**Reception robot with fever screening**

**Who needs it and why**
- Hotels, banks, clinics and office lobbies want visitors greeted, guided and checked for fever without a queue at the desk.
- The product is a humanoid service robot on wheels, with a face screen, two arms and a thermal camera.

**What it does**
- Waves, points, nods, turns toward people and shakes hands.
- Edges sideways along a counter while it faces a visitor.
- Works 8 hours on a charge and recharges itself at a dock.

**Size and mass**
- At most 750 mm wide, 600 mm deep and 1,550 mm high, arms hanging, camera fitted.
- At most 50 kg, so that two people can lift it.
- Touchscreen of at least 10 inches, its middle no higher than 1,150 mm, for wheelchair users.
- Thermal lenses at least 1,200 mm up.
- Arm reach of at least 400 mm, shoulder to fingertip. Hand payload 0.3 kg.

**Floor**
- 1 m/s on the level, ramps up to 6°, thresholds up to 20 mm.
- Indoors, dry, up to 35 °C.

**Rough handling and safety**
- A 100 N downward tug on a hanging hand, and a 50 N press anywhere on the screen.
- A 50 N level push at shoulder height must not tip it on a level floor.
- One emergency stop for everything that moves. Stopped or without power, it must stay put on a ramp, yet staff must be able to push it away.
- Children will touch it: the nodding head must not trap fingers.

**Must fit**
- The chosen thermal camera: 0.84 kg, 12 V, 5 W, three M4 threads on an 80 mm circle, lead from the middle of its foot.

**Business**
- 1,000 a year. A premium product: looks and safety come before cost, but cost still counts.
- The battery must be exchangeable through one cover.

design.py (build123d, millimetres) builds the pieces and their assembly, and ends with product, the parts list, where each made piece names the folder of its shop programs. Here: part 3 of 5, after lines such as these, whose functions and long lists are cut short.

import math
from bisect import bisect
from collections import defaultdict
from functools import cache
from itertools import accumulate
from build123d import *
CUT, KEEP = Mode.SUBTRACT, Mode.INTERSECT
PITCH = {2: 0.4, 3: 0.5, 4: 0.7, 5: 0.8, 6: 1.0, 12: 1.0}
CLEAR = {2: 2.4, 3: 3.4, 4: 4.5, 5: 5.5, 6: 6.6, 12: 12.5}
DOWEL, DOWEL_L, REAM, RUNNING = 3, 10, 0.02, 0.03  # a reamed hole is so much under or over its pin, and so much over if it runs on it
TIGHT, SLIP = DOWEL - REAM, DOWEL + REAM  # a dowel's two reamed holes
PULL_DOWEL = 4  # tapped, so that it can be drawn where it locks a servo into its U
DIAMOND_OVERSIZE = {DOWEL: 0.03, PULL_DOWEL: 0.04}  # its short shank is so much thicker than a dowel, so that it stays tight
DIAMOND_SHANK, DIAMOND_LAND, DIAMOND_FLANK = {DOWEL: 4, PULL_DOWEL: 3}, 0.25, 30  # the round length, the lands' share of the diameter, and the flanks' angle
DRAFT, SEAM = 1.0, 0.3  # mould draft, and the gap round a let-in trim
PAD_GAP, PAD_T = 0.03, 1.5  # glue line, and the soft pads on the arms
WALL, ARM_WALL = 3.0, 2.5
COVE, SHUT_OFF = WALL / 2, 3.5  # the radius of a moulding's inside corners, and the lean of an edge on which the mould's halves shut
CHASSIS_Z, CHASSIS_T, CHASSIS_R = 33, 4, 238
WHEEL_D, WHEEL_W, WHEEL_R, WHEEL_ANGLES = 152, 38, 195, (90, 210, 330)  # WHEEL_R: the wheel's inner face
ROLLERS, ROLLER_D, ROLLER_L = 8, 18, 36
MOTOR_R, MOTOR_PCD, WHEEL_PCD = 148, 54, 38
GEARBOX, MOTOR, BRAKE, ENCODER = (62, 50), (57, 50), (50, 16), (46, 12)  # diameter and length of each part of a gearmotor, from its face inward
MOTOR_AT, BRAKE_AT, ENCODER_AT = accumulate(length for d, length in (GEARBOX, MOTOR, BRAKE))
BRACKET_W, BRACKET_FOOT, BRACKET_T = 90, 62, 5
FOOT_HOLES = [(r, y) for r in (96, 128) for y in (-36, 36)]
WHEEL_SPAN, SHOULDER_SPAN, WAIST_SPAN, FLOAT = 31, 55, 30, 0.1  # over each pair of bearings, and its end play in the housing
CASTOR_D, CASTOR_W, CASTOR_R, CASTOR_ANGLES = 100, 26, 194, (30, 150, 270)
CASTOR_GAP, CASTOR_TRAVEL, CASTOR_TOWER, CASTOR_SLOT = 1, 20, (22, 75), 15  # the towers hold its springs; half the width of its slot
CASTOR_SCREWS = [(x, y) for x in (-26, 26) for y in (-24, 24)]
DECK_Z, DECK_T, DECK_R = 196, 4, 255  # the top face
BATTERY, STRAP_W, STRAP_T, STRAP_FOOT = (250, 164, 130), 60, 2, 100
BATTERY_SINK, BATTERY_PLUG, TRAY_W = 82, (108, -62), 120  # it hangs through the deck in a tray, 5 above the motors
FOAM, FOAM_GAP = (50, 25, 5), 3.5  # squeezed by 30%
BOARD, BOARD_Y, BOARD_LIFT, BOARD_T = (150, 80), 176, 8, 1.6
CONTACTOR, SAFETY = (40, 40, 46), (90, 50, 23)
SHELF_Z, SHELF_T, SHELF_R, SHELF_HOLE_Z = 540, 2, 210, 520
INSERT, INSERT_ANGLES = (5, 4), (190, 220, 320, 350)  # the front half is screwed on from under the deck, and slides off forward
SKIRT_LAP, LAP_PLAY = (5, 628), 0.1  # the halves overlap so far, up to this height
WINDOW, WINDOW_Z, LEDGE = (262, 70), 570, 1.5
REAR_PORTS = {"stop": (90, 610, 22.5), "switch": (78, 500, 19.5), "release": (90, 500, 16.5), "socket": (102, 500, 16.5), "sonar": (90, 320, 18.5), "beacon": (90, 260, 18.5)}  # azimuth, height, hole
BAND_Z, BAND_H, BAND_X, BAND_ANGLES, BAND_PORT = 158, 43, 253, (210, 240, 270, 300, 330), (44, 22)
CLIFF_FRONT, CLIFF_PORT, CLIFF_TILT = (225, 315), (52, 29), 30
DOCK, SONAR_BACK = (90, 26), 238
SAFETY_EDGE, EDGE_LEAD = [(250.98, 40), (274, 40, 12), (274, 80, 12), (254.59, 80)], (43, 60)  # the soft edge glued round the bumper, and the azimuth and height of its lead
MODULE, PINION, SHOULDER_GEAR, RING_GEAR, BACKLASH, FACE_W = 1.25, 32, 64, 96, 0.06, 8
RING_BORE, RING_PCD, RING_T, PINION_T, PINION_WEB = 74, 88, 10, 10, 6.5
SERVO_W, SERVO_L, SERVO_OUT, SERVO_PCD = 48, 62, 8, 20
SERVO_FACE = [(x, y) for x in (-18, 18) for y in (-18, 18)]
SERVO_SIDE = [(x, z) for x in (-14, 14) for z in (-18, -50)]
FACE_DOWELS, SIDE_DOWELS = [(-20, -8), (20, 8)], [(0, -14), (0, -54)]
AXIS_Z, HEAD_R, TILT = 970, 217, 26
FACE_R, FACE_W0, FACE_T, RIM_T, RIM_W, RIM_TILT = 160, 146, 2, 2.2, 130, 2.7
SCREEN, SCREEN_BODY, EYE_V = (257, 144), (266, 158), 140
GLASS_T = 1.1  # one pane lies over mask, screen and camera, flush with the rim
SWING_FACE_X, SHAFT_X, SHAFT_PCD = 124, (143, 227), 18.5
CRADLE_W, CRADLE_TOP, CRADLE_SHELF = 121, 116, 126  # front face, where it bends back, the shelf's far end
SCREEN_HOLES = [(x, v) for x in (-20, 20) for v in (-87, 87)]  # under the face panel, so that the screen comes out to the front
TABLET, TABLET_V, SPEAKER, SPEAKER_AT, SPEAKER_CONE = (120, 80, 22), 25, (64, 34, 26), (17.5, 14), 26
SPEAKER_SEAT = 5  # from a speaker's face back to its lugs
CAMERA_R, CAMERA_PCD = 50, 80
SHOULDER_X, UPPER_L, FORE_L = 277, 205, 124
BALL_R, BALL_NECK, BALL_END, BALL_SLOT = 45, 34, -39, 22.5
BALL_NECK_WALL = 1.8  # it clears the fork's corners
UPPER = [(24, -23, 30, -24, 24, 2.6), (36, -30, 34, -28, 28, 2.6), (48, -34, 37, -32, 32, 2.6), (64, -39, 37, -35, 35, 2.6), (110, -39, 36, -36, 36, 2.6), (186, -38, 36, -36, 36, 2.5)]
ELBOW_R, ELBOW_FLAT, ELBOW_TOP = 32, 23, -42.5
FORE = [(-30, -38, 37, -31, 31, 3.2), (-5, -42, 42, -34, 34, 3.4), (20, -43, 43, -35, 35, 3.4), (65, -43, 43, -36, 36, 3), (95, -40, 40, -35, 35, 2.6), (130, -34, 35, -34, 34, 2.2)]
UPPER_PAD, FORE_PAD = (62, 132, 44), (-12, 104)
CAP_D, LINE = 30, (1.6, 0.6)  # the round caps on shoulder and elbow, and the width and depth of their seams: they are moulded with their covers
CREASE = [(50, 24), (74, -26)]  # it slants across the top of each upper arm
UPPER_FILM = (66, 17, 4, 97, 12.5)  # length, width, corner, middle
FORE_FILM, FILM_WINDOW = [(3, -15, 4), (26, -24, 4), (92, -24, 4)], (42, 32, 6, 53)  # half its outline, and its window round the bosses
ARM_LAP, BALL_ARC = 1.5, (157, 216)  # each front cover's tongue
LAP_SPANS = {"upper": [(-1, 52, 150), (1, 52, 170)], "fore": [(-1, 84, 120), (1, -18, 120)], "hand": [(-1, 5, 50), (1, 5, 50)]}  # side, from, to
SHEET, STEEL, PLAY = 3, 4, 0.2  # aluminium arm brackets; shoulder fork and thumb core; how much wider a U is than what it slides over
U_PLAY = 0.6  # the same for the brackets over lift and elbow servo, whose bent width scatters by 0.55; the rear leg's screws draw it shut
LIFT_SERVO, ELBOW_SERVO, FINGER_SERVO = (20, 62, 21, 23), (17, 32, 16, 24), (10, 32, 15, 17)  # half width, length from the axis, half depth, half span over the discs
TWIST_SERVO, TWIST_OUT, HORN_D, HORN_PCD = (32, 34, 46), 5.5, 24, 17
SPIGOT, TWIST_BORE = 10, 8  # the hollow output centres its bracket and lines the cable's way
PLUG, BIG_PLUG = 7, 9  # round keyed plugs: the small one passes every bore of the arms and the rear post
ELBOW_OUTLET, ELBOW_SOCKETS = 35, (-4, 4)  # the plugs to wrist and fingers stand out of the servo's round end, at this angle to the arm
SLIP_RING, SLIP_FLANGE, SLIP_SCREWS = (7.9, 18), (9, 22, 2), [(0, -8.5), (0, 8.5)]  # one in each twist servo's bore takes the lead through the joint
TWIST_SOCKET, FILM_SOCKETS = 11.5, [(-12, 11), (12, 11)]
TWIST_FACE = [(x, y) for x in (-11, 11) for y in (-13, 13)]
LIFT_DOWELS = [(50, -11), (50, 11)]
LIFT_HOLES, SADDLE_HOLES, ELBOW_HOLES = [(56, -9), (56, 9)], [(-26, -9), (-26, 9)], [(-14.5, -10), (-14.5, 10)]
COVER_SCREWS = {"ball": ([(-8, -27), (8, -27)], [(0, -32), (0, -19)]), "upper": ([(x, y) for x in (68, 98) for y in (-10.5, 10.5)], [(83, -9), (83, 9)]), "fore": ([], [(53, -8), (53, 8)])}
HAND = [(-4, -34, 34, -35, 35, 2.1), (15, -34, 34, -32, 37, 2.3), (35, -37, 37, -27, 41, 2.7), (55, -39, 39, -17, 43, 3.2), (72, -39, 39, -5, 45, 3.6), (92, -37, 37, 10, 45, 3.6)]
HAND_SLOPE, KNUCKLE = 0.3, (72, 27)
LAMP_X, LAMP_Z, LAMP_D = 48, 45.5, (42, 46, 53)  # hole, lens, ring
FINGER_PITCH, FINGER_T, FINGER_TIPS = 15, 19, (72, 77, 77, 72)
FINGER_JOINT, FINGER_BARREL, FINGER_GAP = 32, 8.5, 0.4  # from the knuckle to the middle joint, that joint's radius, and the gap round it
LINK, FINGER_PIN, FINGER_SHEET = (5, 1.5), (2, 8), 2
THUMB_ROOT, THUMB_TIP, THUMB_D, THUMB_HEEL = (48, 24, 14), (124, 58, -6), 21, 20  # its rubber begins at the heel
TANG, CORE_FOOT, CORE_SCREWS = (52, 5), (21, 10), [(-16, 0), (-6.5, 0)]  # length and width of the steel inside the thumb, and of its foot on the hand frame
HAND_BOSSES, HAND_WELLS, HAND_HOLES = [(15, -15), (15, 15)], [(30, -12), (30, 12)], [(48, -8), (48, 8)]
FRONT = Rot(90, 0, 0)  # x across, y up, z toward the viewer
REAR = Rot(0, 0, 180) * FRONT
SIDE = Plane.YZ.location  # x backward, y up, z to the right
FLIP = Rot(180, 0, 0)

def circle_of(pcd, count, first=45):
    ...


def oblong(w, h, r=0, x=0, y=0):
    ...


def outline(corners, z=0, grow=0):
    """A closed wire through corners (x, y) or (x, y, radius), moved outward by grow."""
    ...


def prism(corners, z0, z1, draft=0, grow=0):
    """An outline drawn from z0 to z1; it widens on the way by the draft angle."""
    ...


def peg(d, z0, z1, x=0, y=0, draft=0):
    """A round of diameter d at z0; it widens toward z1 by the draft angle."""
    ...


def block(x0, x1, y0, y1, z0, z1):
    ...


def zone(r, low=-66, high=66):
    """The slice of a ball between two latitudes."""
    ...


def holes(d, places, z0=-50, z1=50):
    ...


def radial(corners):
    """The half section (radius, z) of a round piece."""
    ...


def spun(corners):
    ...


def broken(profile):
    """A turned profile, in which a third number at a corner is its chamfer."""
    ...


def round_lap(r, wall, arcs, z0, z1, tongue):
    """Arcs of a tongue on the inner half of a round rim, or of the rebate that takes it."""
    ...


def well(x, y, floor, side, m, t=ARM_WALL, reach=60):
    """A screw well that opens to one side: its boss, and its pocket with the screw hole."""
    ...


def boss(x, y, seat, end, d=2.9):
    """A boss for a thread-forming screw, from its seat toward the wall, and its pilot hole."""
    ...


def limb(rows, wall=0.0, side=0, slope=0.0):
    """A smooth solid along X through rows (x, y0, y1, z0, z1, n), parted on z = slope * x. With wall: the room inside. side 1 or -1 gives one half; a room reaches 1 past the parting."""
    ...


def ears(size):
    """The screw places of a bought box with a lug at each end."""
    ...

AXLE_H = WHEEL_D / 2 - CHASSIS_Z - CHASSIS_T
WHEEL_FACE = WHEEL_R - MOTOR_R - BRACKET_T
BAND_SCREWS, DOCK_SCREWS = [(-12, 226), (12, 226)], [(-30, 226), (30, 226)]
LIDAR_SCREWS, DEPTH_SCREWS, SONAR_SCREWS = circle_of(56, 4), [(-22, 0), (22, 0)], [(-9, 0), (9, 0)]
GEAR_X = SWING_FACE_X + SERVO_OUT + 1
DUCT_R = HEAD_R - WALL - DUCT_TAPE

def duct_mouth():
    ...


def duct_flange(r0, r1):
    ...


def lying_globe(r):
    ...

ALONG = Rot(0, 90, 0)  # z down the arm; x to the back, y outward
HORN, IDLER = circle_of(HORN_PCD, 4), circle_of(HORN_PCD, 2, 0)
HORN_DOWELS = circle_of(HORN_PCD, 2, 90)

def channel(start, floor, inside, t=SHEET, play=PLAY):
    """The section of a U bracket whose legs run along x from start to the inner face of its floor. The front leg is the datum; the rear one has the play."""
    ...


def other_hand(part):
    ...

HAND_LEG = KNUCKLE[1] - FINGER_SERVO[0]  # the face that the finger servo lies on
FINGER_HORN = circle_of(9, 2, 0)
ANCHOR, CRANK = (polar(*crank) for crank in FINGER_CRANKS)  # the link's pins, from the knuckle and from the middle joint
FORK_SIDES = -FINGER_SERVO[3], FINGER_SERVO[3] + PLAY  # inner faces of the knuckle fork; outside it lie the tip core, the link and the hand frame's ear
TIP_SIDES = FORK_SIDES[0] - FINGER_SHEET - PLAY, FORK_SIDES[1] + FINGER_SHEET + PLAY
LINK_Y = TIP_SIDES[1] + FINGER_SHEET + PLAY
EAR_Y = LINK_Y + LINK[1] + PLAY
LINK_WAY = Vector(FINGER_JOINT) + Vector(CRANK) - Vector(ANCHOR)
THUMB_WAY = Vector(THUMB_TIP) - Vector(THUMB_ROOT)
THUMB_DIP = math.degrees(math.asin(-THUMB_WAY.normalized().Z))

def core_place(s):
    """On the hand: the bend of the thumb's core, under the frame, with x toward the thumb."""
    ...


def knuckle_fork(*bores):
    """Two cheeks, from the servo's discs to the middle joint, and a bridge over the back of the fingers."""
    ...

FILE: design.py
def tip_core(*bores):
    """Its zero lies on the middle joint."""
    (x, z), r = CRANK, LINK[0] / 2
    with BuildPart() as p:
        extrude(Rot(90, 0, 0) * channel(-9, 13, -TIP_SIDES[0], FINGER_SHEET), 9, both=True)
        add(FRONT * prism([(x - r, -3.5, 5), (20, -3.5), (20, 3.5), (6, 3.5, 4), (x + r, z + r, 3), (x - r, z + r, r)], -50, 50), mode=KEEP)
        for bore in bores:
            add(FRONT * bore, mode=CUT)
    return p.part


def make_tip_core():
    return tip_core(peg(FINGER_PIN[0] - REAM, -50, 50), peg(FINGER_PIN[0] - REAM, -50, 0, *CRANK))


def make_finger_link():
    (w, t), length = LINK, round(LINK_WAY.length, 2)
    with BuildPart() as p:
        with BuildSketch():
            with Locations((length / 2, 0)):
                SlotCenterToCenter(length, w)
        extrude(amount=t)
        add(holes(FINGER_PIN[0] + RUNNING, [(0, 0), (length, 0)]), mode=CUT)
    return p.part


# ---------------------------------------------------------------- arm covers, each split into front and rear

LEG = {"ball": LIFT_SERVO[3] + STEEL, "upper": LIFT_SERVO[2] + SHEET, "fore": ELBOW_SERVO[3] + SHEET}  # outer faces of the brackets' front legs
SCOOP = [(41, -30), (80, -44.4), (80, -62), (43, -62)]  # the floor of the hollow in the crook of the arm
SCOOP_TOP = [(38, -28.9), *SCOOP[1:3], (40, -62)]  # its free end leans, since the mould shuts beside it
PILOT_END = {"ball": 33, "upper": 32.5}


def half_space(side, past=0):
    return block(-300, 300, -300, 300, -side * past, side * 100)


@cache
def cover_body(link, side, inset=0.0):
    if link == "fore":
        scoop = Solid.make_loft([outline(SCOOP, -side * 2, inset - ARM_WALL), outline(SCOOP_TOP, side * 60, inset - ARM_WALL + 1.1)], ruled=True)
        return limb(FORE, inset, side) - scoop if inset else limb(FORE, 0, side)
    if link == "upper":
        hood = (Rot(0, 0, 200) * zone(BALL_R - ARM_WALL - 0.7 - inset, -50, 50)) & half_space(side, 0.5 if inset else 0)
        return limb(UPPER, inset, side).fuse(hood)
    neck = FRONT * peg(2 * (BALL_NECK - min(inset, BALL_NECK_WALL)), 0, 50)
    return (FRONT * Rot(0, 0, -90 * side) * zone(BALL_R - inset, -75, 70)).fuse(Rot(0, 90 * side, 0) * neck) & half_space(side, 1 if inset else 0)


def cover_windows(link, side, draft=DRAFT, grow=0):
    """Ends and openings that the outside of the mould forms."""
    cut = lambda corners: prism(corners, -side * 2, side * 60, draft, grow)
    if link == "ball":
        return [cut([(-60, BALL_END), (-60, -70), (60, -70), (60, BALL_END)])]
    if link == "upper":
        top = cut([(37, -60), (37, 4), (-16, 8, 6), (-60, 24), (-60, -60)])
        return [top, peg(82 + 2 * grow, side * (BALL_SLOT - 1), side * 60, draft=draft + 1), cut([(156, -60), (156, -36), (175, -18, 10), (175, 60), (210, 60), (210, -60)])]
    return [cut([(-24, 60), (-24, -11, 8), (40, -32), (78, -46), (78, -60), (-50, -60), (-50, 60)]), cut([(FORE_L - 0.5, -60), (FORE_L - 0.5, 60), (150, 60), (150, -60)])]


def lap(link, tongue):
    """The tongues that stand out of a front half's seam, on the inner half of its wall, or the rebates that take them."""
    spare = 0 if tongue else SEAM
    if link == "ball":
        return round_lap(BALL_R, ARM_WALL, [BALL_ARC], -ARM_LAP - spare, 0.3, tongue)
    rows, slope = {"upper": (UPPER, 0), "fore": (FORE, 0), "hand": (HAND, HAND_SLOPE)}[link]
    seams = limb(rows, 0, 1, slope).edges().filter_by(lambda e: e.bounding_box().size.X > 50).sort_by(Axis.Y)
    depths = ((ARM_WALL + LAP_PLAY) / 2, ARM_WALL - LAP_PLAY) if tongue else ((ARM_WALL - LAP_PLAY) / 2, ARM_WALL + 1)
    bands = {side: Face.make_surface_from_curves(*(Pos(0, -side * d, 0.3) * edge for d in depths)) for side, edge in ((-1, seams[0]), (1, seams[-1]))}
    return [Solid.extrude(bands[side], (0, 0, -0.3 - ARM_LAP - spare)) & block(x0 - spare, x1 + spare, -99, 99, -99, 99) for side, x0, x1 in LAP_SPANS[link]]


def cover_notches(link, side, draft=DRAFT):
    """The ball's slot, in which the upper arm swings."""
    return [prism([(0, 0), (-60, 32), (-60, 60), (60, 60), (60, -60), (29, -60), (29, -4)], -side * 2, side * BALL_SLOT, -draft, 0.4)] if link == "ball" else []


def cover_lines(link, side):
    """The seam round a joint's cap, or the upper arm's crease."""
    w, deep = LINE
    if link == "upper":
        stencil = prism([*CREASE, *((x + w, y) for x, y in CREASE[::-1])], side * 15, side * 40)
    else:
        stencil = peg(CAP_D + 2 * w, side * 25, side * 50) - peg(CAP_D, -60, 60)
    return [stencil - (lying_globe(BALL_R - deep) if link == "ball" else limb(UPPER if link == "upper" else FORE, deep, side))]


def cover_fixings(link, side):
    """Bosses, what the core cuts from them, and what the cavity cuts."""
    inside, outside = COVER_SCREWS[link]
    if side > 0 and inside:
        found = [boss(x, y, LEG[link], PILOT_END[link]) for x, y in inside]
        return [post for post, pilot in found], [pilot for post, pilot in found], []
    found = [well(x, y, side * LEG[link] - U_PLAY * (side < 0), side, 3, reach=25) for x, y in outside]
    return [post for post, cuts in found], [], [cut for post, cuts in found for cut in cuts]


@cache
def arm_cover(link, side):
    posts, pilots, pockets = cover_fixings(link, side)
    with BuildPart() as p:
        add(cover_body(link, side))
        add(cover_body(link, side, ARM_WALL), mode=CUT)
        add([post & cover_body(link, side, ARM_WALL / 2) for post in posts])
        add(lap(link, side > 0), mode=Mode.ADD if side > 0 else CUT)
        for cut in cover_windows(link, side) + cover_notches(link, side) + cover_lines(link, side) + pilots + pockets:
            add(cut, mode=CUT)
    return p.part


def make_left_shoulder_front():
    return arm_cover("ball", 1)


def make_right_shoulder_front():
    return other_hand(arm_cover("ball", 1))


def make_left_shoulder_rear():
    return arm_cover("ball", -1)


def make_right_shoulder_rear():
    return other_hand(arm_cover("ball", -1))


def make_left_upper_arm_front():
    return arm_cover("upper", 1)


def make_right_upper_arm_front():
    return other_hand(arm_cover("upper", 1))


def make_left_upper_arm_rear():
    return arm_cover("upper", -1)


def make_right_upper_arm_rear():
    return other_hand(arm_cover("upper", -1))


def make_left_forearm_front():
    return arm_cover("fore", 1)


def make_right_forearm_front():
    return other_hand(arm_cover("fore", 1))


def make_left_forearm_rear():
    return arm_cover("fore", -1)


def make_right_forearm_rear():
    return other_hand(arm_cover("fore", -1))


def elbow_body(inset=0.0):
    r, flat = ELBOW_R - inset, ELBOW_FLAT - inset
    with BuildPart() as p:
        add(ALONG * spun([(0, -60), (r, -60), (r, r, r), (0, r)]))
        add(FRONT * prism([(60, -bool(inset)), (60, flat), (-21 - 0.4 * inset, flat), (-41 - 0.4 * inset, flat + 20), (-70, flat + 20), (-70, -bool(inset))], -50, 50), mode=KEEP)
        corners = [e for e in p.edges() if e.center().Z > flat - 0.1 and e.center().X > ELBOW_TOP]
        fillet(corners if inset else ShapeList(corners).filter_by(Axis.Y), COVE)
    return p.part


def elbow_wells():
    return [well(x, y, ELBOW_SERVO[2], 1, 3, reach=ELBOW_FLAT - 1 - ELBOW_SERVO[2]) for x, y in ELBOW_HOLES]


def elbow_windows(draft=DRAFT, grow=0):
    top = prism([(ELBOW_TOP, -50), (ELBOW_TOP, 50), (-80, 50), (-80, -50)], -2, 60, draft, grow)
    return [top, peg(HORN_D + 1, 15, 40, draft=DRAFT), *(cut for post, cuts in elbow_wells() for cut in cuts)]


def elbow_notches():
    """Closed, the two halves grip the leads in them, just beyond the plugs."""
    return [Rot(0, 0, s * ELBOW_OUTLET) * prism(oblong(10, 3.2, 0, ELBOW_R, 0), -1, ELBOW_SOCKETS[1] + 1.5, -DRAFT) for s in (1, -1)]


def make_elbow_cover():
    with BuildPart() as p:
        add(elbow_body())
        add(elbow_body(2), mode=CUT)
        add([post for post, cuts in elbow_wells()])
        for cut in elbow_windows() + elbow_notches():
            add(cut, mode=CUT)
    return p.part


def pad(rows, stencil, t):
    with BuildPart() as p:
        add(stencil)
        add(limb(rows, -t), mode=KEEP)
        add(limb(rows, -PAD_GAP), mode=CUT)
    return p.part


def make_upper_pad():
    x0, x1, w = UPPER_PAD
    return pad(UPPER, FRONT * prism(oblong(x1 - x0, w, 10, (x0 + x1) / 2), -20, -50, -3), 2 * PAD_T)


@cache
def make_forearm_pad():
    (x0, x1), cap = FORE_PAD, CAP_D / 2 + 2
    return pad(FORE, prism([(x0, cap, 4), (cap, cap, cap - 1), (cap, -10, 4), (52, -24, 20), (x1, -21, 4), (x1, 29, 4), (x0, 33, 4)], 15, 50, -3), PAD_T)


def make_mirrored_forearm_pad():
    return other_hand(make_forearm_pad())


# ---------------------------------------------------------------- hands

@cache
def hand_body(side, inset=0.0):
    lamp = peg(LAMP_D[2] + 1 - 2 * inset, LAMP_Z - inset, 30, LAMP_X, 0, 12)
    with BuildPart() as p:
        add(limb(HAND, inset, side, HAND_SLOPE))
        if side > 0 and inset:
            add(lamp.fillet(ARM_WALL / 2, lamp.edges().sort_by(Axis.Z)[-1:]))
        elif side > 0:
            add(lamp)
            fillet(p.faces().filter_by(GeomType.CONE)[0].edges().filter_by(GeomType.BSPLINE), ARM_WALL / 2)
    return p.part


def hand_ends(side, draft=0.6, grow=0):
    """The wrist's and the knuckles' openings."""
    wrist = prism([(0.5, -60), (0.5, 60), (-30, 60), (-30, -60)], -side * 8, side * 60, draft, grow)
    return [wrist, FRONT * prism([(46, -30), (93, 62), (130, 62), (130, -30)], -60, 60)]


def hand_fixings(side):
    if side > 0:
        found = [boss(x, y, HAND_LEG, 31.5) for x, y in HAND_BOSSES]
        return [post for post, pilot in found], [pilot for post, pilot in found], [peg(LAMP_D[0], LAMP_Z - 5, 60, LAMP_X, 0, DRAFT)]
    found = [well(x, y, HAND_LEG - SHEET, -1, 3) for x, y in HAND_WELLS]
    return [post for post, cuts in found], [], [cut for post, cuts in found for cut in cuts]


def hand_shell(side):
    posts, pilots, pockets = hand_fixings(side)
    clip = limb(HAND, ARM_WALL / 2, 0, HAND_SLOPE)
    with BuildPart() as p:
        add(hand_body(side))
        add(hand_body(side, ARM_WALL), mode=CUT)
        add([post & clip for post in posts])
        add(lap("hand", side > 0), mode=Mode.ADD if side > 0 else CUT)
        for cut in hand_ends(side) + pilots + pockets:
            add(cut, mode=CUT)
    return p.part


def make_hand_back():
    return hand_shell(1)


def make_palm():
    return hand_shell(-1)


FINGER_ROWS = [((k - 1.5) * FINGER_PITCH, tip) for k, tip in enumerate(FINGER_TIPS)]


def segment(x0, x1, y, j):
    """The first, second or third segment of a finger."""
    half, high = FINGER_PITCH / 2 + 0.7 + 0.1 * j, FINGER_T / 2 - 0.6 * j
    box = block(x0, x1, y - half, y + half, -high, high)
    return box.fillet(5 + 0.5 * j, box.edges())


def finger_pockets():
    """For the servo, a driver, the hand frame's ear and the link; all are open to the palm side."""
    r = FINGER_SERVO[0]
    inside = [FRONT * prism([(-30, -30), (r, -30), (r, r, r), (-30, r)], -FORK_SIDES[1], -FORK_SIDES[0], grow=0.6), block(-6.8, 6.8, -35, 35, -30, 2.3), block(-30, 6.8, LINK_Y - 0.5, EAR_Y + SHEET + 0.5, -30, 3.8)]
    return inside + [block(0, FINGER_JOINT, LINK_Y - 0.5, EAR_Y + 0.3, -30, 6)]


def barrel_room():
    """For the fingertips' barrel."""
    x, r = FINGER_JOINT, FINGER_BARREL + FINGER_GAP
    return FRONT * prism([(x - r, -30), (x + 30, -30), (x + 30, r), (x - r, r, r)], -35, 35)


def fingers_moulding(*inserts):
    """The first segments of four soft fingers, moulded as one over the knuckle fork; they fold about the knuckle line, their zero."""
    with BuildPart() as p:
        Cylinder(13, 4 * FINGER_PITCH - 1, rotation=(90, 0, 0))
        fillet(p.edges().filter_by(GeomType.CIRCLE), 4)
        add(block(0, 24, -2 * FINGER_PITCH + 3, 2 * FINGER_PITCH - 3, -FINGER_T / 2 + 1, FINGER_T / 2 - 1))
        for y, tip in FINGER_ROWS:
            add(segment(9, FINGER_JOINT + 4, y, 0))
        for cut in (block(FINGER_JOINT - 5, 50, -35, 35, -30, 30), barrel_room(), *finger_pockets(), *inserts):
            add(cut, mode=CUT)
    return p.part


def make_fingers():
    return fingers_moulding(knuckle_fork())


def tip_pockets():
    """For the fork's cheeks and the link."""
    top = CRANK[1] + LINK[0] / 2 + FINGER_GAP
    return [block(-12, 4.4, y0, y1, -12, top) for y0, y1 in ((FORK_SIDES[0] + FINGER_GAP, TIP_SIDES[0]), (FORK_SIDES[1] - FINGER_GAP, TIP_SIDES[1]), (TIP_SIDES[1] + FINGER_SHEET, EAR_Y + 0.3))]


def tip_pin_ways():
    """Side holes, through which the three pins are pressed in."""
    d = FINGER_PIN[0] + 0.6
    return [FRONT * peg(d, FINGER_SHEET - TIP_SIDES[0], 60), *(FRONT * peg(d, -EAR_Y - 0.3, -60, x, z) for x, z in ((0, 0), CRANK))]


def tips_moulding(*inserts):
    """The second and third segments, moulded as one over the tip core; their zero is the middle joint."""
    with BuildPart() as p:
        for y, tip in FINGER_ROWS:
            length, half = tip - FINGER_JOINT, FINGER_PITCH / 2 + 0.3
            barrel = FRONT * peg(2 * FINGER_BARREL, -y - half, -y + half)
            add(barrel.fillet(2.5, barrel.edges().filter_by(GeomType.CIRCLE)))
            add(segment(-2.5, length / 2 + 2, y, 1))
            add(segment(length / 2 - 2, length, y, 2))
        for cut in (*tip_pockets(), *tip_pin_ways(), *inserts):
            add(cut, mode=CUT)
    return p.part


def make_fingertips():
    return tips_moulding(tip_core())


def thumb_place(s):
    """On the hand: the thumb's root, with z along it."""
    flip = lambda v: Vector(v.X, -s * v.Y, v.Z)
    return Plane(flip(Vector(THUMB_ROOT)), x_dir=flip(Vector(0, 0, 1).cross(THUMB_WAY).cross(THUMB_WAY)), z_dir=flip(THUMB_WAY)).location


def thumb_seat():
    """What the thumb's root keeps clear of: the palm, and the fingers' way."""
    palm = limb(HAND, -PAD_GAP, 0, HAND_SLOPE) - Pos(PAD_GAP, 0) * hand_ends(-1)[1]
    return [thumb_place(1).inverse() * solid for solid in (palm, block(0, 200, -2 * FINGER_PITCH - 1.7, 40, -90, 90))]


def thumb_socket():
    """For the tang, which is glued in."""
    w, h = TANG[1] / 2 + PAD_GAP, STEEL / 2 + PAD_GAP
    return thumb_place(1).inverse() * core_place(1) * Rot(0, THUMB_DIP, 0) * block(-20, TANG[0] + 0.5, -w, w, -h, h)


@cache
def make_left_thumb():
    length = THUMB_WAY.length
    with BuildPart() as p:
        revolve(radial([(0, THUMB_HEEL), (THUMB_D / 2, THUMB_HEEL), (THUMB_D / 2 - 1.5, length, 8.5), (0, length)]), Axis.Z)
        for cut in (*thumb_seat(), thumb_socket()):
            add(cut, mode=CUT)
    return max(p.part.solids(), key=lambda solid: solid.volume)


def make_right_thumb():
    return other_hand(make_left_thumb())


def make_hand_lens():
    r = LAMP_D[1] / 2
    with BuildPart() as p:
        with BuildSketch(Plane.XZ):
            with BuildLine():
                Polyline((0, 0), (r, 0), (r, 1.6))
                TangentArc((0, 2.5), (r, 1.6), tangent=(1, 0))
                Line((0, 2.5), (0, 0))
            make_face()
        revolve(axis=Axis.Z)
    return p.part


def make_lens_ring():
    with BuildPart() as p:
        revolve(radial([(LAMP_D[1] / 2 + 0.1, 0), (LAMP_D[2] / 2, 0), (LAMP_D[2] / 2 - 0.1, 2.4, 1.6), (LAMP_D[1] / 2 + 0.15, 2.4)]), Axis.Z)
    return p.part


# ---------------------------------------------------------------- bought parts, modelled to their outer sizes

def hexagon(flats, z0, z1):
    return prism(circle_of(flats / math.cos(math.pi / 6), 6, 0), z0, z1)


def make_screw(name):
    kind, size = name.split()
    d, length = map(float, size.lstrip("M").split("x"))
    cap = {3: 5.5, 4: 7, 5: 8.5, 6: 10}.get(d, 1.5 * d)
    head, key = {"ISO4762": ([(cap / 2, 0), (cap / 2, 0.9 * d), (0.45 * cap, d)], 0.8 * d),
                 "ISO7380": ([(0.95 * d, 0), (0.95 * d, 0.08 * d), (0.86 * d, 0.22 * d), (0.39 * d, 0.55 * d)], 0.63 * d),
                 "ISO7045": ([(d, 0), (d, 0.36 * d), (0.6 * d, 0.8 * d)], 0.6 * d),
                 "TAPPING": ([(0.95 * d, 0), (0.95 * d, 0.48 * d), (0.62 * d, 0.83 * d)], 0.6 * d)}[kind]
    tip = (0.1 * d, 0.8 * d) if kind == "TAPPING" else (0.38 * d, 0.12 * d)
    with BuildPart() as p:
        revolve(radial([(0, -length), (tip[0], -length), (d / 2, tip[1] - length), (d / 2, 0), *head, (0, head[-1][1])]), Axis.Z)
        add(hexagon(key, 0.4 * head[-1][1], 9), mode=CUT)
    return p.part


def bought(*solids, less=()):
    """A bought part from plain bodies."""
    with BuildPart() as p:
        for solid in solids:
            add(solid)
        if less:
            add(list(less), mode=CUT)
    return p.part


def tapped(m, place, depth):
    """A tapped hole of a bought part that runs down from its place: the hole, and its line for the parts list."""
    return place * peg(m, 0, -depth), {"male": False, "d": m, "pitch": PITCH[m], "from": list(place.position), "to": list((place * Pos(0, 0, -depth)).position)}


def male(d, pitch, z0, z1):
    return [{"male": True, "d": d, "pitch": pitch, "from": [0, 0, z0], "to": [0, 0, z1]}]


TAPS = {
    "Gearmotor": [tapped(4, Pos(x, y), 12) for x, y in circle_of(MOTOR_PCD, 4)],
    "Body servo": [tapped(4, Pos(x, y), 8) for x, y in SERVO_FACE] + [tapped(4, Pos(x, -SERVO_W / 2, z) * FRONT, 8) for x, z in SERVO_SIDE],
    "Body servo output": [tapped(3, Pos(x, y, SERVO_OUT), 7) for x, y in circle_of(SERVO_PCD, 4)],
    "Lift servo": [tapped(3, turn * Pos(x, y, LIFT_SERVO[2]), 7) for x, y in LIFT_HOLES for turn in (Pos(), FLIP)],
    "Elbow servo": [tapped(3, turn * Pos(-x, y, ELBOW_SERVO[2]), 7) for x, y in SADDLE_HOLES + ELBOW_HOLES for turn in (Pos(), FLIP)],
    "Finger servo": [tapped(3, Pos(KNUCKLE[0] - x, FINGER_SERVO[0], y) * Rot(-90, 0, 0), 7) for x, y in HAND_HOLES],
    "Twist servo": [tapped(3, Pos(y, x), 7) for x, y in TWIST_FACE] + [tapped(2, Pos(x, y, -TWIST_SERVO[2]) * FLIP, 5.5) for x, y in SLIP_SCREWS],
    "Twist servo output": [tapped(3, Pos(x, y, TWIST_OUT), 7) for x, y in HORN],
    "Finger servo output": [tapped(2, turn * Pos(x, y, FINGER_SERVO[3]), 4.5) for x, y in FINGER_HORN for turn in (Pos(), FLIP)],
    "Floor sensor": [tapped(3, Pos(x, y), 5.5) for x, y in BAND_SCREWS],
    "Lidar": [tapped(3, Pos(x, y) * FLIP, 7) for x, y in LIDAR_SCREWS],
    "Depth camera": [tapped(3, Pos(x, y) * FLIP, 7) for x, y in DEPTH_SCREWS],
    "Closed sonar": [tapped(3, Pos(x, y) * FLIP, 7) for x, y in SONAR_SCREWS],
    "Open sonar": [tapped(3, Pos(x, y), 5) for x, y in BAND_SCREWS],
    "Dock contact block": [tapped(3, Pos(x, y), 7) for x, y in DOCK_SCREWS],
    "Thermal camera": [tapped(4, Pos(x, y) * FLIP, 8) for x, y in circle_of(CAMERA_PCD, 3, 90)],
    **{name + " output": [tapped(3, Pos(x, y, size[3]), 7) for x, y in HORN] + [tapped(3, FLIP * Pos(x, y, size[3]), 7) for x, y in IDLER] for name, size in (("Lift servo", LIFT_SERVO), ("Elbow servo", ELBOW_SERVO))},
}


def taps(name):
    return [hole for hole, line in TAPS[name]]


def make_bearing_ring(size, outer, balls=0):
    bore, outside, width = size
    middle = bore / 2 + 0.32 * (outside - bore) / 2 + (0.03 if outer else 0)
    row = [(middle, 0.3 * width), (middle + balls, 0.4 * width), (middle + balls, 0.6 * width), (middle, 0.7 * width)] if balls else []
    r = outside / 2 if outer else bore / 2
    return bought(spun(broken([(r, 0, 0.3), (middle, 0, 0.3), *row, (middle, width, 0.3), (r, width, 0.3)])))


def make_dowel(d, length):
    return bought(spun(broken([(0, 0), (d / 2, 0, 0.1 * d), (d / 2, length, 0.1 * d), (0, length)])))


def make_pull_dowel():
    return bought(make_dowel(PULL_DOWEL, DOWEL_L), less=[peg(2.5, DOWEL_L - 6, DOWEL_L + 1)])


def make_diamond_pin(d):
    """Its shank is uppermost, and the lands of its head face along y."""
    r, land, head = d / 2, DIAMOND_LAND * d / 2, DOWEL_L - DIAMOND_SHANK[d]
    shank, slope = r + DIAMOND_OVERSIZE[d] / 2, math.tan(math.radians(DIAMOND_FLANK))
    waist = land + math.sqrt(r ** 2 - land ** 2) * slope
    blank = spun(broken([(0, 0), (r - REAM / 2, 0, 0.1 * d), (r - REAM / 2, head), (shank, head), (shank, DOWEL_L, 0.1 * d), (0, DOWEL_L)]))
    relief = block(-d, d, -d, d, -1, head) - prism([(waist, 0), (0, waist / slope), (-waist, 0), (0, -waist / slope)], -2, DOWEL_L)
    return bought(blank, less=[*relief.solids(), *([peg(2.5, head, DOWEL_L + 1)] if d == PULL_DOWEL else [])])


def make_spring_pin(d, length):
    # As fitted; it is 0.5 larger when free
    r = d / 2 + REAM
    return bought(spun(broken([(0.3 * d, 0), (r, 0, 0.6), (r, length, 0.6), (0.3 * d, length)])), less=[block(-d, 0, -0.2, 0.2, -1, length + 1)])


def make_insert():
    return bought(peg(INSERT[0], 0, -INSERT[1]), less=[peg(4, 1, -9)])


def make_circlip(d, t, outside):
    return bought(peg(outside, 0, t), less=[peg(d, -1, 9), block(0, 50, -1.5, 1.5, -1, 9)])


def make_nut(d, flats, h):
    return bought(hexagon(flats, 0, h), less=[peg(d, -1, h + 1)])


def make_hollow_screw():
    return bought(peg(12, -16, 0), peg(17, 0, 4), less=[hexagon(8, -17, 5)])


def make_grommet(hole, bore, t):
    return bought(peg(hole, 0, t), peg(hole + 1.2, 0, -2, draft=-25), peg(hole + 3.5, t, t + 1.5), less=[peg(bore, -2, 9)])


def make_cable_liner():
    """It lines the shoulder shaft, and stands through gear and fork."""
    return bought(peg(11.9, 0, SHAFT_X[1] + STEEL + 0.5 - GEAR_X), less=[peg(10, -1, 200)])


def touch_film(rows, stencil):
    """A capacitive electrode with its controller on one flexible circuit, which lies on the inside of a cover, under its soft pad."""
    return bought(stencil & limb(rows, ARM_WALL + PAD_GAP, 1), less=[limb(rows, ARM_WALL + 1, 1)])


def make_upper_film():
    return touch_film(UPPER, FRONT * prism(oblong(*UPPER_FILM), -20, -50))


def make_forearm_film():
    return touch_film(FORE, prism(FORE_FILM + [(x, -y, r) for x, y, r in FORE_FILM[::-1]], 15, 50) - prism(oblong(*FILM_WINDOW), 0, 60))

def make_standoff():
    return bought(peg(4.2, 0, DECK_T + BOARD_LIFT), less=[peg(3, -1, 20)])


def make_gearmotor():
    """Gearbox, motor, brake and encoder in line. Springs shut the brake on the motor's shaft whenever its coil is dead."""
    gearbox = spun(broken([(0, -MOTOR_AT), (GEARBOX[0] / 2, -MOTOR_AT), (GEARBOX[0] / 2, 0, 1.5), (0, 0)]))
    behind = [peg(d, -at - length, -at) for (d, length), at in ((MOTOR, MOTOR_AT), (BRAKE, BRAKE_AT), (ENCODER, ENCODER_AT))]
    return bought(gearbox, *behind, peg(34, 0, 2), less=[peg(30, 0, 3), peg(17.1, -12, 0), *taps("Gearmotor")])


def make_gearmotor_shaft():
    return bought(peg(17, -12, 0), peg(11.97, 0, 27), block(0, 7.5, -1.98, 1.98, 4, 24))


ROLLER_R, WHEEL_WEB = (WHEEL_D - ROLLER_D) / 2, 8
ROWS = [Pos(0, 0, WHEEL_W / 4), Pos(0, 0, 3 * WHEEL_W / 4) * Rot(0, 0, 180 / ROLLERS)]


def roller_cage(d):
    """The eight pins of one row, end to end."""
    r = ROLLER_R / math.cos(math.pi / ROLLERS)
    corners = circle_of(2 * r, ROLLERS, 180 / ROLLERS)
    return prism(corners, -d / 2, d / 2, grow=d / 2) - prism(corners, -d, d, grow=-d / 2)


def make_omni_hub():
    pockets = [row * Rot(0, 0, a) * block(ROLLER_R - 9.5, 90, -ROLLER_L / 2 - 0.3, ROLLER_L / 2 + 0.3, -9.3 - (row is ROWS[0]), 9.3 + (row is ROWS[1])) for row in ROWS for a in range(0, 360, 360 // ROLLERS)]
    with BuildPart() as p:
        add(peg(WHEEL_D - 5, 0, WHEEL_W))
        add([peg(20, -1, 50), peg(96, WHEEL_WEB, 50), *holes(CLEAR[4], circle_of(WHEEL_PCD, 4)), *pockets], mode=CUT)
        add([row * roller_cage(3) for row in ROWS], mode=CUT)
    return p.part


def omni_roller(wheel, d, length):
    """A barrel along y, whose outline follows the wheel's."""
    end = (math.sqrt(wheel ** 2 - length ** 2) - wheel + d) / 2
    with BuildPart() as roller:
        with BuildSketch():
            with BuildLine():
                ThreePointArc((end, -length / 2), (d / 2, 0), (end, length / 2))
                Polyline((end, length / 2), (0, length / 2), (0, -length / 2), (end, -length / 2))
            make_face()
        revolve(axis=Axis.Y)
    return roller.part


def make_omni_rollers():
    roller = omni_roller(WHEEL_D, ROLLER_D, ROLLER_L)
    return bought(roller_cage(3), *(Rot(0, 0, a) * Pos(ROLLER_R, 0) * roller for a in range(0, 360, 360 // ROLLERS)))


LUG_T = 4
CASTOR_H, CASTOR_AXLE = CASTOR_D / 2 + CASTOR_GAP - CHASSIS_Z - CHASSIS_T, 10  # the axle's height above the chassis, and its diameter


def make_castor():
    """A forked foot and two spring towers, in whose slots the axle rises."""
    (d, h), (x, y), r = CASTOR_TOWER, CASTOR_SCREWS[-1], CASTOR_AXLE / 2 + 0.1
    foot = prism(oblong(2 * x + d, y + 72, 5, 0, (y - 56) / 2), 0, LUG_T) - prism(oblong(2 * CASTOR_SLOT, 120, 4, 0, 58 - CASTOR_D / 2), -1, 9)
    guide = SIDE * prism(oblong(2 * r, CASTOR_TRAVEL + CASTOR_AXLE, r - 0.2, 0, CASTOR_H + CASTOR_TRAVEL / 2), -x - 7.2, x + 7.2)
    return bought(foot, *holes(d, [(-x, 0), (x, 0)], 0, h), less=[guide, *holes(CLEAR[4], CASTOR_SCREWS)])


def make_castor_axle():
    half = CASTOR_SCREWS[-1][0] + 7
    return bought(peg(CASTOR_AXLE, -half, half), peg(16, -8, 8))


def make_castor_wheel():
    r, w, d = CASTOR_D / 2, CASTOR_W / 2, CASTOR_W / 2 - 1
    half = [(8.05, 8.1), (CASTOR_AXLE / 2 + 0.05, 8.1), (CASTOR_AXLE / 2 + 0.05, w), (12, w), (14, 4), (r - 18, 4), (r - 16, w), (r - 4, w)]
    hub, roller = spun(half + [(x, -z) for x, z in half[::-1]]), omni_roller(CASTOR_D, d, CASTOR_W)
    return bought(hub, [Rot(0, 0, 180 * k / ROLLERS) * Pos(r - d / 2, 0, w / 2 * (-1) ** k) * roller for k in range(2 * ROLLERS)])


def make_box(size, fins=0, m=4):
    """A boxed module with a lug at each end and a socket in its top."""
    w, d, h = size
    grooves = [block(x - 2, x + 2, -d / 2 + 14, d, h - 8, h + 1) for x in (w * ((k + 1) / (fins + 1) - 0.5) for k in range(fins))]
    return bought(prism(oblong(w, d, 4), 0, h), prism(oblong(w + 26, 16, 5), 0, LUG_T), less=[*holes(CLEAR[m], ears(size)), block(-w / 4, w / 4, 3 - d / 2, 9 - d / 2, h - 3, h + 1), *grooves])


def make_contactor():
    d, _, h = CONTACTOR
    return bought(peg(d, 0, h), prism(oblong(d + 26, 16, 5), 0, LUG_T), *holes(11, [(-10, 0), (10, 0)], h, h + 8), less=[*holes(CLEAR[4], ears(CONTACTOR)), peg(PLUG, h - 3, h + 1, 0, -13)])


def make_speaker():
    """Its cone faces +z, and its socket is in its back."""
    w, d, h = SPEAKER
    return bought(prism(oblong(w, d, 4), 0, h), prism(oblong(w + 26, 16, 5), h - SPEAKER_SEAT - LUG_T, h - SPEAKER_SEAT), less=[*holes(CLEAR[3], ears(SPEAKER)), peg(SPEAKER_CONE, h, h - 3, draft=-40), peg(PLUG, -1, 3)])


def make_duct_gasket():
    return bought(duct_flange(DUCT_R, HEAD_R - WALL - PAD_GAP), less=[duct_mouth()])


def make_cover_glass():
    return bought(peg(2 * FACE_R - 1, 0, GLASS_T))


def make_battery():
    w, d, h = BATTERY
    return bought(SIDE * prism(oblong(d, h, 5, 0, h / 2), -w / 2, w / 2), less=[Pos(*BATTERY_PLUG) * block(-6, 6, -10, 22, h - 4, h + 1)])


def make_foam_pad():
    return bought(prism(oblong(*FOAM[:2]), 0, -FOAM[2]))


def make_safety_edge():
    return bought(spun(SAFETY_EDGE))


def make_stop_post():
    return bought(hexagon(7, 0, 20), peg(4, -6, 0))


def make_floor_sensor():
    z, (w, h) = BAND_Z - DECK_Z + DECK_T, CLIFF_PORT
    eye = Pos(0, 255, z) * Rot(-CLIFF_TILT, 0, 0) * REAR * peg(7, -2.5, 9)
    return bought(block(-17, 17, 219, 240, -7, 0), block(-17, 17, 232, 240, z + 8, -7), REAR * prism(oblong(w + 4, h + 4, 3, 0, z), SONAR_BACK, 255), less=[*taps("Floor sensor"), eye])


def make_open_sonar():
    z, (w, h) = BAND_Z - DECK_Z + DECK_T, BAND_PORT
    return bought(block(-17, 17, 219, 246, -7, 0), block(-17, 17, 240, 246, z, -7), REAR * prism(oblong(w + 4, h + 4, 11, 0, z), SONAR_BACK, 255), less=[*taps("Open sonar"), *(REAR * peg(16, 254, 256, x, z) for x in (-11, 11))])


def make_dock_block():
    z = BAND_Z - DECK_Z + DECK_T
    return bought(block(-42, 42, 219, 252, -9, 0), block(-42, 42, SONAR_BACK, 252, z - 14, -9), *(REAR * prism(oblong(30, 16, 4, x, z), 252, 256) for x in (-22, 22)), less=taps("Dock contact block"))


def make_lidar():
    return bought(peg(70, 0, 34), peg(60, 34, 56, draft=-4), less=taps("Lidar"))


def make_depth_camera():
    return bought(FRONT * prism(oblong(70, 24, 5, 0, 12), -11, 11), less=[*taps("Depth camera"), *(FRONT * peg(7, 10, 12, x, 13) for x in (-22, -7, 7, 22))])


def make_closed_sonar():
    z = WINDOW_Z - SHELF_Z
    return bought(block(-14, 14, -6, 6, 0, z), REAR * prism(oblong(54, 22, 9, 0, z), -8, 18.5), less=[*taps("Closed sonar"), *(REAR * peg(13, 17, 20, x, z) for x in (-10, 10))])


def make_led_ring(inside, outside, gap=0):
    return bought(peg(outside, 0, 2), less=[peg(inside, -1, 3), *([block(-gap / 2, gap / 2, 0, outside, -1, 3)] if gap else [])])


def make_panel_part(name):
    """Stop button, power switch, brake release, charging socket, rear sonar and dock receiver: z = 0 is the face that bears on the panel."""
    d = REAR_PORTS[name][2] - 0.5
    knob = [peg(14, 4, 12), spun([(0, 12), (19, 12), (19, 19, 5), (0, 22)])] if name == "stop" else []
    return bought(peg(d, -34, 0), peg(d + 6, 0, 4 if knob else 2), *knob, less=[peg(10, -8, 3)] if name == "socket" else [])


BODY_SOCKETS = [(x, 12) for x in (-12, 0, 12)]


def make_body_servo():
    dowels = holes(SLIP, FACE_DOWELS, -7.5, 1) + [FRONT * hole for hole in holes(SLIP, SIDE_DOWELS, SERVO_W / 2 - 7.5, SERVO_W)]
    return bought(prism(oblong(SERVO_W, SERVO_W, 4), -SERVO_L, 0), less=[peg(30.2, -12, 1), *holes(BIG_PLUG, BODY_SOCKETS, -SERVO_L - 1, 4 - SERVO_L), *dowels, *taps("Body servo")])


def make_body_servo_output():
    return bought(peg(30, -12, SERVO_OUT), peg(9.97, SERVO_OUT, SERVO_OUT + 4), less=taps("Body servo output"))


def spool(size, play=0.0):
    d = min(HORN_D, 1.4 * size[0])
    inner = size[3] - (8 if d > 20 else 5.5)
    r, end = (d + play) / 2, size[3] + play
    half = [(d / 4 + play / 2, inner), (r, inner), (r, end, 0.5), (0, end)]
    return spun(broken([(r, -z, *chamfer) for r, z, *chamfer in half[::-1]] + half))


LIFT_SOCKETS = (9, 0, -9)  # in, on to the elbow, on to the twist


def make_hinge_servo(name, size):
    r, length, depth, span = size
    case = prism([(-r, -r, r), (length, -r), (length, r), (-r, r, r)], -depth, depth)
    if size == LIFT_SERVO:
        case = case.chamfer(4.2, None, case.edges().filter_by(Plane.XY).filter_by(lambda e: e.center().X < length - 1))
    lead_ins = [Pos(length, 0, z) * Rot(0, 45, 0) * block(-0.7, 0.7, -50, 50, -0.7, 0.7) for z in (-depth, depth)]
    sockets = [ALONG * peg(PLUG, length - 3, length + 1, -z, 0) for z in (LIFT_SOCKETS if size == LIFT_SERVO else [0])]
    if size == LIFT_SERVO:
        more = holes(PULL_DOWEL + REAM, LIFT_DOWELS, depth - 7.5, depth + 1)
    elif size == ELBOW_SERVO:
        more = [Rot(0, 0, 180 + s * ELBOW_OUTLET) * ALONG * peg(PLUG, r - 3, r + 1, z) for s in (1, -1) for z in ELBOW_SOCKETS]  # each arm uses its inner pair
    else:
        more = [ALONG * peg(4, length - 3, length + 1, 0, -6.5)]  # for the lamp
    return bought(case, less=[spool(size, 0.2), *lead_ins, *sockets, *more, *taps(name)])


def make_hinge_servo_output(name, size):
    return bought(spool(size), less=taps(name + " output") + (holes(PULL_DOWEL + REAM, HORN_DOWELS, size[3] - 7.5, 50) if size != FINGER_SERVO else []))


def twist_sleeve(play=0.0):
    return bought(peg(HORN_D + play, -6, TWIST_OUT), peg(11 + play, 0.5 - TWIST_SERVO[2] - 5 * play, -6))


def make_twist_servo():
    w, d, h = TWIST_SERVO
    return bought(prism(oblong(d, w, 2), -h, 0), less=[twist_sleeve(0.2), peg(PLUG, -h - 1, 3 - h, TWIST_SOCKET), *holes(5, FILM_SOCKETS, -h - 1, 3 - h), *taps("Twist servo")])


def make_twist_servo_output():
    room = peg(TWIST_BORE + 1, -60, SLIP_RING[1] + 2 - TWIST_SERVO[2])
    return bought(twist_sleeve(), peg(SPIGOT - 0.1, TWIST_OUT, TWIST_OUT + SHEET), less=[peg(TWIST_BORE, -60, 9), room, *taps("Twist servo output")])


SLIP_END = SLIP_RING[1] + 8  # of its rotor, from the servo's back


def make_slip_ring():
    (d, length), (w, span, t) = SLIP_RING, SLIP_FLANGE
    return bought(peg(d, 0, length), prism(oblong(w, span, 3), -t, 0), less=[peg(4.1, length - 6, length + 1), *holes(CLEAR[2], SLIP_SCREWS)])


def make_slip_ring_rotor():
    """Its soft collar is pushed into the output's bore, and drives it."""
    return bought(peg(4, SLIP_RING[1] - 5.9, SLIP_END), spun(broken([(0, SLIP_END - 5), (TWIST_BORE / 2, SLIP_END - 5), (TWIST_BORE / 2, SLIP_END, 0.6), (0, SLIP_END)])))


def make_touchscreen():
    top, (x, v) = FACE_W0 - CRADLE_W, SCREEN_HOLES[-1]
    feet, straps = holes(10, [(a, b) for a in (-88, 88) for b in (-45, 45)], 0, LUG_T), [prism(oblong(13, 2 * v + 13, 4, s * x), 0, LUG_T) for s in (1, -1)]
    return bought(prism(oblong(*SCREEN, 0.7), top, top + FACE_T), prism(oblong(*SCREEN_BODY, 4), top - 7, top), prism(oblong(200, 110, 6), LUG_T, top - 7), *feet, *straps, less=holes(CLEAR[3], SCREEN_HOLES, -1, 9))


def make_face_camera():
    return bought(block(-12, 12, -8, 7, -7, 0), peg(8, 0, WALL - 0.2))


def make_range_sensor():
    return bought(peg(16, HEAD_R - 12, HEAD_R + 1) & lying_globe(HEAD_R))


def make_round_board(d):
    return bought(peg(d, 0, 1.6))


CAMERA_FACE = Pos(0, 0, CAMERA_R) * FRONT * Pos(0, 0, 31)


def make_thermal_camera():
    cowl = spun([(0, 0), (58, 0), (57.5, 8), (51.5, 64, 3), (0, 64)]) - CAMERA_FACE * peg(88, -14, 60, draft=8)
    return bought(cowl, Pos(0, 0, CAMERA_R) * FRONT * zone(CAMERA_R, -60, math.degrees(math.asin(31 / CAMERA_R))), less=[peg(PLUG, -1, 6), *taps("Thermal camera")])


def make_camera_face():
    return bought(peg(74, 0, 1.5), *holes(28, [(-17, 0), (17, 0)], 1.5, 3), less=[*holes(17, [(-17, 0), (17, 0)], 1, 4), peg(8, 0.7, 2, 0, -26), prism(oblong(14, 7, 3, 0, 26), 0.7, 2)])


# ---------------------------------------------------------------- where everything goes, in the order of assembly

places, bodies = defaultdict(list), defaultdict(list)
order, joins, joints, stops, loops, couples, drives, tools, cables = ([] for _ in range(9))
UP, DOWN = (0, 0, 1), (0, 0, -1)
DIAMONDS = {"Dowel": "Diamond pin", "Pull dowel": "Diamond pull pin"}
# Every machine screw is bought with a locking patch (DIN 267-28), which these names leave out
FASTENERS = {"Screw M2x6": "ISO7045 M2x6", "Screw M3x6": "ISO7380 M3x6", "Screw M3x8": "ISO7380 M3x8", "Screw M3x10": "ISO7380 M3x10", "Screw M3x12": "ISO4762 M3x12", "Screw M3x16": "ISO4762 M3x16",
             "Screw M4x6": "ISO7380 M4x6", "Screw M4x8": "ISO7380 M4x8", "Screw M4x10": "ISO7380 M4x10", "Screw M4x12": "ISO7380 M4x12", "Screw M4x16": "ISO4762 M4x16", "Screw M4x20": "ISO4762 M4x20",
             "Screw M5x10": "ISO7380 M5x10", "Screw M5x12": "ISO4762 M5x12", "Screw M5x16": "ISO7380 M5x16", "Screw M6x16": "ISO7380 M6x16", "Screw M6x20": "ISO7380 M6x20",
             "Cap screw M6x16": "ISO4762 M6x16", "Tapping screw 2.9": "TAPPING 2.9x9.5", "Tapping screw 3.5": "TAPPING 3.5x13", "Tapping screw 3.5x16": "TAPPING 3.5x16"}


def way(place, direction=UP):
    return [round(v, 5) for v in (place * Pos(*direction)).position - place.position]


def point(place, *xyz):
    return [round(v, 2) for v in (place * Pos(*xyz)).position]


def fit(piece, body, place):
    """One more copy of a piece; gives its name."""
    places[piece].append(place)
    bodies[body].append(f"{piece}-{len(places[piece])}")
    return bodies[body][-1]


def put(steps, names, side=None, travel=60):
    steps.append({"put": list(names)} | ({"from": list(side), "travel": travel} if steps and side else {}))


def mount(steps, piece, body, place, side=None, travel=60):
    put(steps, [name := fit(piece, body, place)], side, travel)
    return name


def together(steps, label, inner, side, travel):
    """What is built aside first goes in as one."""
    steps.append({"group": label, "steps": inner})
    put(steps, ["@" + label], side, travel)


def fasten(steps, screw, body, face, points, z=0, travel=25):
    """Screws whose heads bear at height z of a face, driven against its z."""
    put(steps, [fit(screw, body, face * Pos(x, y, z)) for x, y in points], way(face), travel)


def fasten_under(steps, screw, body, face, points, z=0):
    fasten(steps, screw, body, face * FLIP, [(x, -y) for x, y in points], -z)


def dowel(steps, tight, body, face, points, z=0, piece="Dowel", head_out=False):
    """A dowel and a diamond pin pressed in down to height z of a face, before the screws are tightened: tight in one piece, a slip fit in the other."""
    (x, y), (u, v) = points
    second = face * Pos(u, v, z - DOWEL_L / 2) * Rot(0, 0, math.degrees(math.atan2(v - y, u - x))) * (FLIP if head_out else Pos()) * Pos(0, 0, -DOWEL_L / 2)
    put(steps, pins := [fit(piece, body, face * Pos(x, y, z - DOWEL_L)), fit(DIAMONDS[piece], body, second)], way(face), 25)
    joins.extend([pin, tight, "press"] for pin in pins)


def stick(steps, piece, body, place, on, side, travel=20):
    joins.append([name := mount(steps, piece, body, place, side, travel), on, "glue"])
    return name


def servo(steps, piece, bodies_of, place, side, turn=0, travel=70):
    put(steps, pair := [fit(piece, bodies_of[0], place), fit(piece + " output", bodies_of[1], place * Rot(0, 0, turn))], side, travel)
    return pair


def bearing(steps, kind, inner, outer, place, side, travel=70):
    put(steps, rings := [fit(f"Bearing {kind} inner", inner, place), fit(f"Bearing {kind} outer", outer, place)], side, travel)
    return rings


def bearing_pair(steps, kind, spacer, turning, fixed, place, span, shaft=lambda: None):
    """Two bearings slide into a housing that is open toward -z of the place, with a spacer between their inner rings; shaft() fits the shaft after the first. Gives the inner rings."""
    back = way(place, DOWN)
    far = bearing(steps, kind, turning, fixed, place * Pos(0, 0, span - 7), back)
    shaft()
    mount(steps, spacer, turning, place * Pos(0, 0, 7), back)
    near = bearing(steps, kind, turning, fixed, place, back)
    return far[0], near[0]


def hinge(name, on, moves, at, axis, span=None, by=None, rating=None, brake=False):
    joints.append({"name": name, "type": "hinge", "on": on, "moves": moves, "at": list(at), "axis": list(axis)} | ({"range": list(span)} if span else {}))
    if by:
        drives.append({"joint": name, "by": by, "rated": rating[0], "peak": rating[1], "speed": rating[2], "brake": brake})


def mesh_angle(wheel, count, pinion):
    """How far a pinion is turned so that its teeth stand in the wheel's gaps."""
    bearing_of = lambda a, b: math.degrees(math.atan2((v := (a.inverse() * b).position).Y, v.X))
    return (bearing_of(pinion, wheel) + (bearing_of(wheel, pinion) * count / 360 + 0.5) * 360 / PINION) % (360 / PINION)


def geared_servo(steps, name, on, place, wheel, count, side=None, plate=None, t=0):
    """A body servo with its pinion, its face dowelled and screwed to a plate if one is given. Gives case, output and pinion."""
    turn = mesh_angle(wheel, count, place)
    pair = servo(steps, "Body servo", (on, name + " pinion"), place, side, turn)
    if plate:
        dowel(steps, plate, on, place, FACE_DOWELS, t)
        fasten(steps, "Screw M4x12", on, place, SERVO_FACE, t)
    top = place * Rot(0, 0, turn) * Pos(0, 0, SERVO_OUT)
    pinion = mount(steps, "Pinion", name + " pinion", top, way(place), 15)
    fasten(steps, "Screw M3x12", name + " pinion", top, circle_of(SERVO_PCD, 4), PINION_WEB)
    return pair, pinion


def geared_axis(name, on, moves, at, axis, span, unit, shaft, wheel, count, rating):
    pair, pinion = unit
    hinge(name, on, moves, at, axis, span, pair, rating)
    hinge(name + " pinion", on, name + " pinion", shaft.position, axis)
    couples.append({"follows": name + " pinion", "drive": name, "ratio": -count / PINION, "between": [pinion, wheel]})


def module(steps, piece, body, place, size, screw="Screw M4x8"):
    name = mount(steps, piece, body, place, way(place))
    fasten(steps, screw, body, place, ears(size), LUG_T)
    return name


def build_wheel(k, angle):
    steps, wheel, foot = [], f"wheel {k}", Rot(0, 0, angle) * Pos(MOTOR_R, 0, CHASSIS_Z + CHASSIS_T)
    motor = foot * Pos(0, 0, AXLE_H) * SIDE
    hub, out = motor * Pos(0, 0, BRACKET_T), way(motor)
    mount(steps, "Wheel bracket", "base", foot)
    pair = servo(steps, "Gearmotor", ("base", wheel), motor, way(motor, DOWN))
    mount(inner := [], "Wheel housing", "base", hub)
    rings = bearing_pair(inner, "6805", "Wheel spacer", wheel, "base", hub, WHEEL_SPAN, lambda: mount(inner, "Wheel shaft", wheel, hub, out))
    shaft = f"Wheel shaft-{k}"
    joins.extend([ring, shaft, "press"] for ring in rings)
    joins.append([mount(inner, "Circlip 25", wheel, hub * Pos(0, 0, -1.2), way(motor, DOWN), 10), shaft, "snap"])
    together(steps, f"hub {k}", inner, out, 40)
    fasten(steps, "Screw M4x20", "base", hub, circle_of(MOTOR_PCD, 4), 6, 65)
    together(order, f"wheel unit {k}", steps, UP, 160)
    fasten_under(order, "Screw M5x10", "base", Rot(0, 0, angle), FOOT_HOLES, CHASSIS_Z)
    rim = hub * Pos(0, 0, WHEEL_FACE)
    tyre = [fit("Omni wheel hub", wheel, rim), *(fit("Omni wheel rollers", wheel, rim * row) for row in ROWS)]
    order.append({"put": tyre, "path": [[3.5 * v for v in out], [0, 0, -130]]})
    fasten(order, "Screw M4x12", wheel, rim, circle_of(WHEEL_PCD, 4), WHEEL_WEB)
    hinge(wheel, "base", wheel, rim.position, out, None, pair, (4, 8, 900), brake=True)
    return [wheel, *tyre[1:]]


def build_castor(k, place):
    """A step in the floor lifts the axle, and its springs put it back on the foot of its slots."""
    name, axle = f"castor {k}", place * Pos(0, 0, CASTOR_H) * SIDE
    put(order, parts := [fit("Castor", "base", place), fit("Castor axle", name, axle), fit("Castor wheel", name + " wheel", axle)], UP, 80)
    fasten(order, "Screw M4x8", "base", place, CASTOR_SCREWS, LUG_T)
    joints.append({"name": name, "type": "slide", "on": "base", "moves": name, "at": list(axle.position), "axis": list(UP), "range": [0, CASTOR_TRAVEL], "holds_by": "load"})
    stops.extend({"joint": name, "at": end, "between": parts[1::-1]} for end in (0, CASTOR_TRAVEL))
    hinge(name + " wheel", name, name + " wheel", axle.position, way(axle))
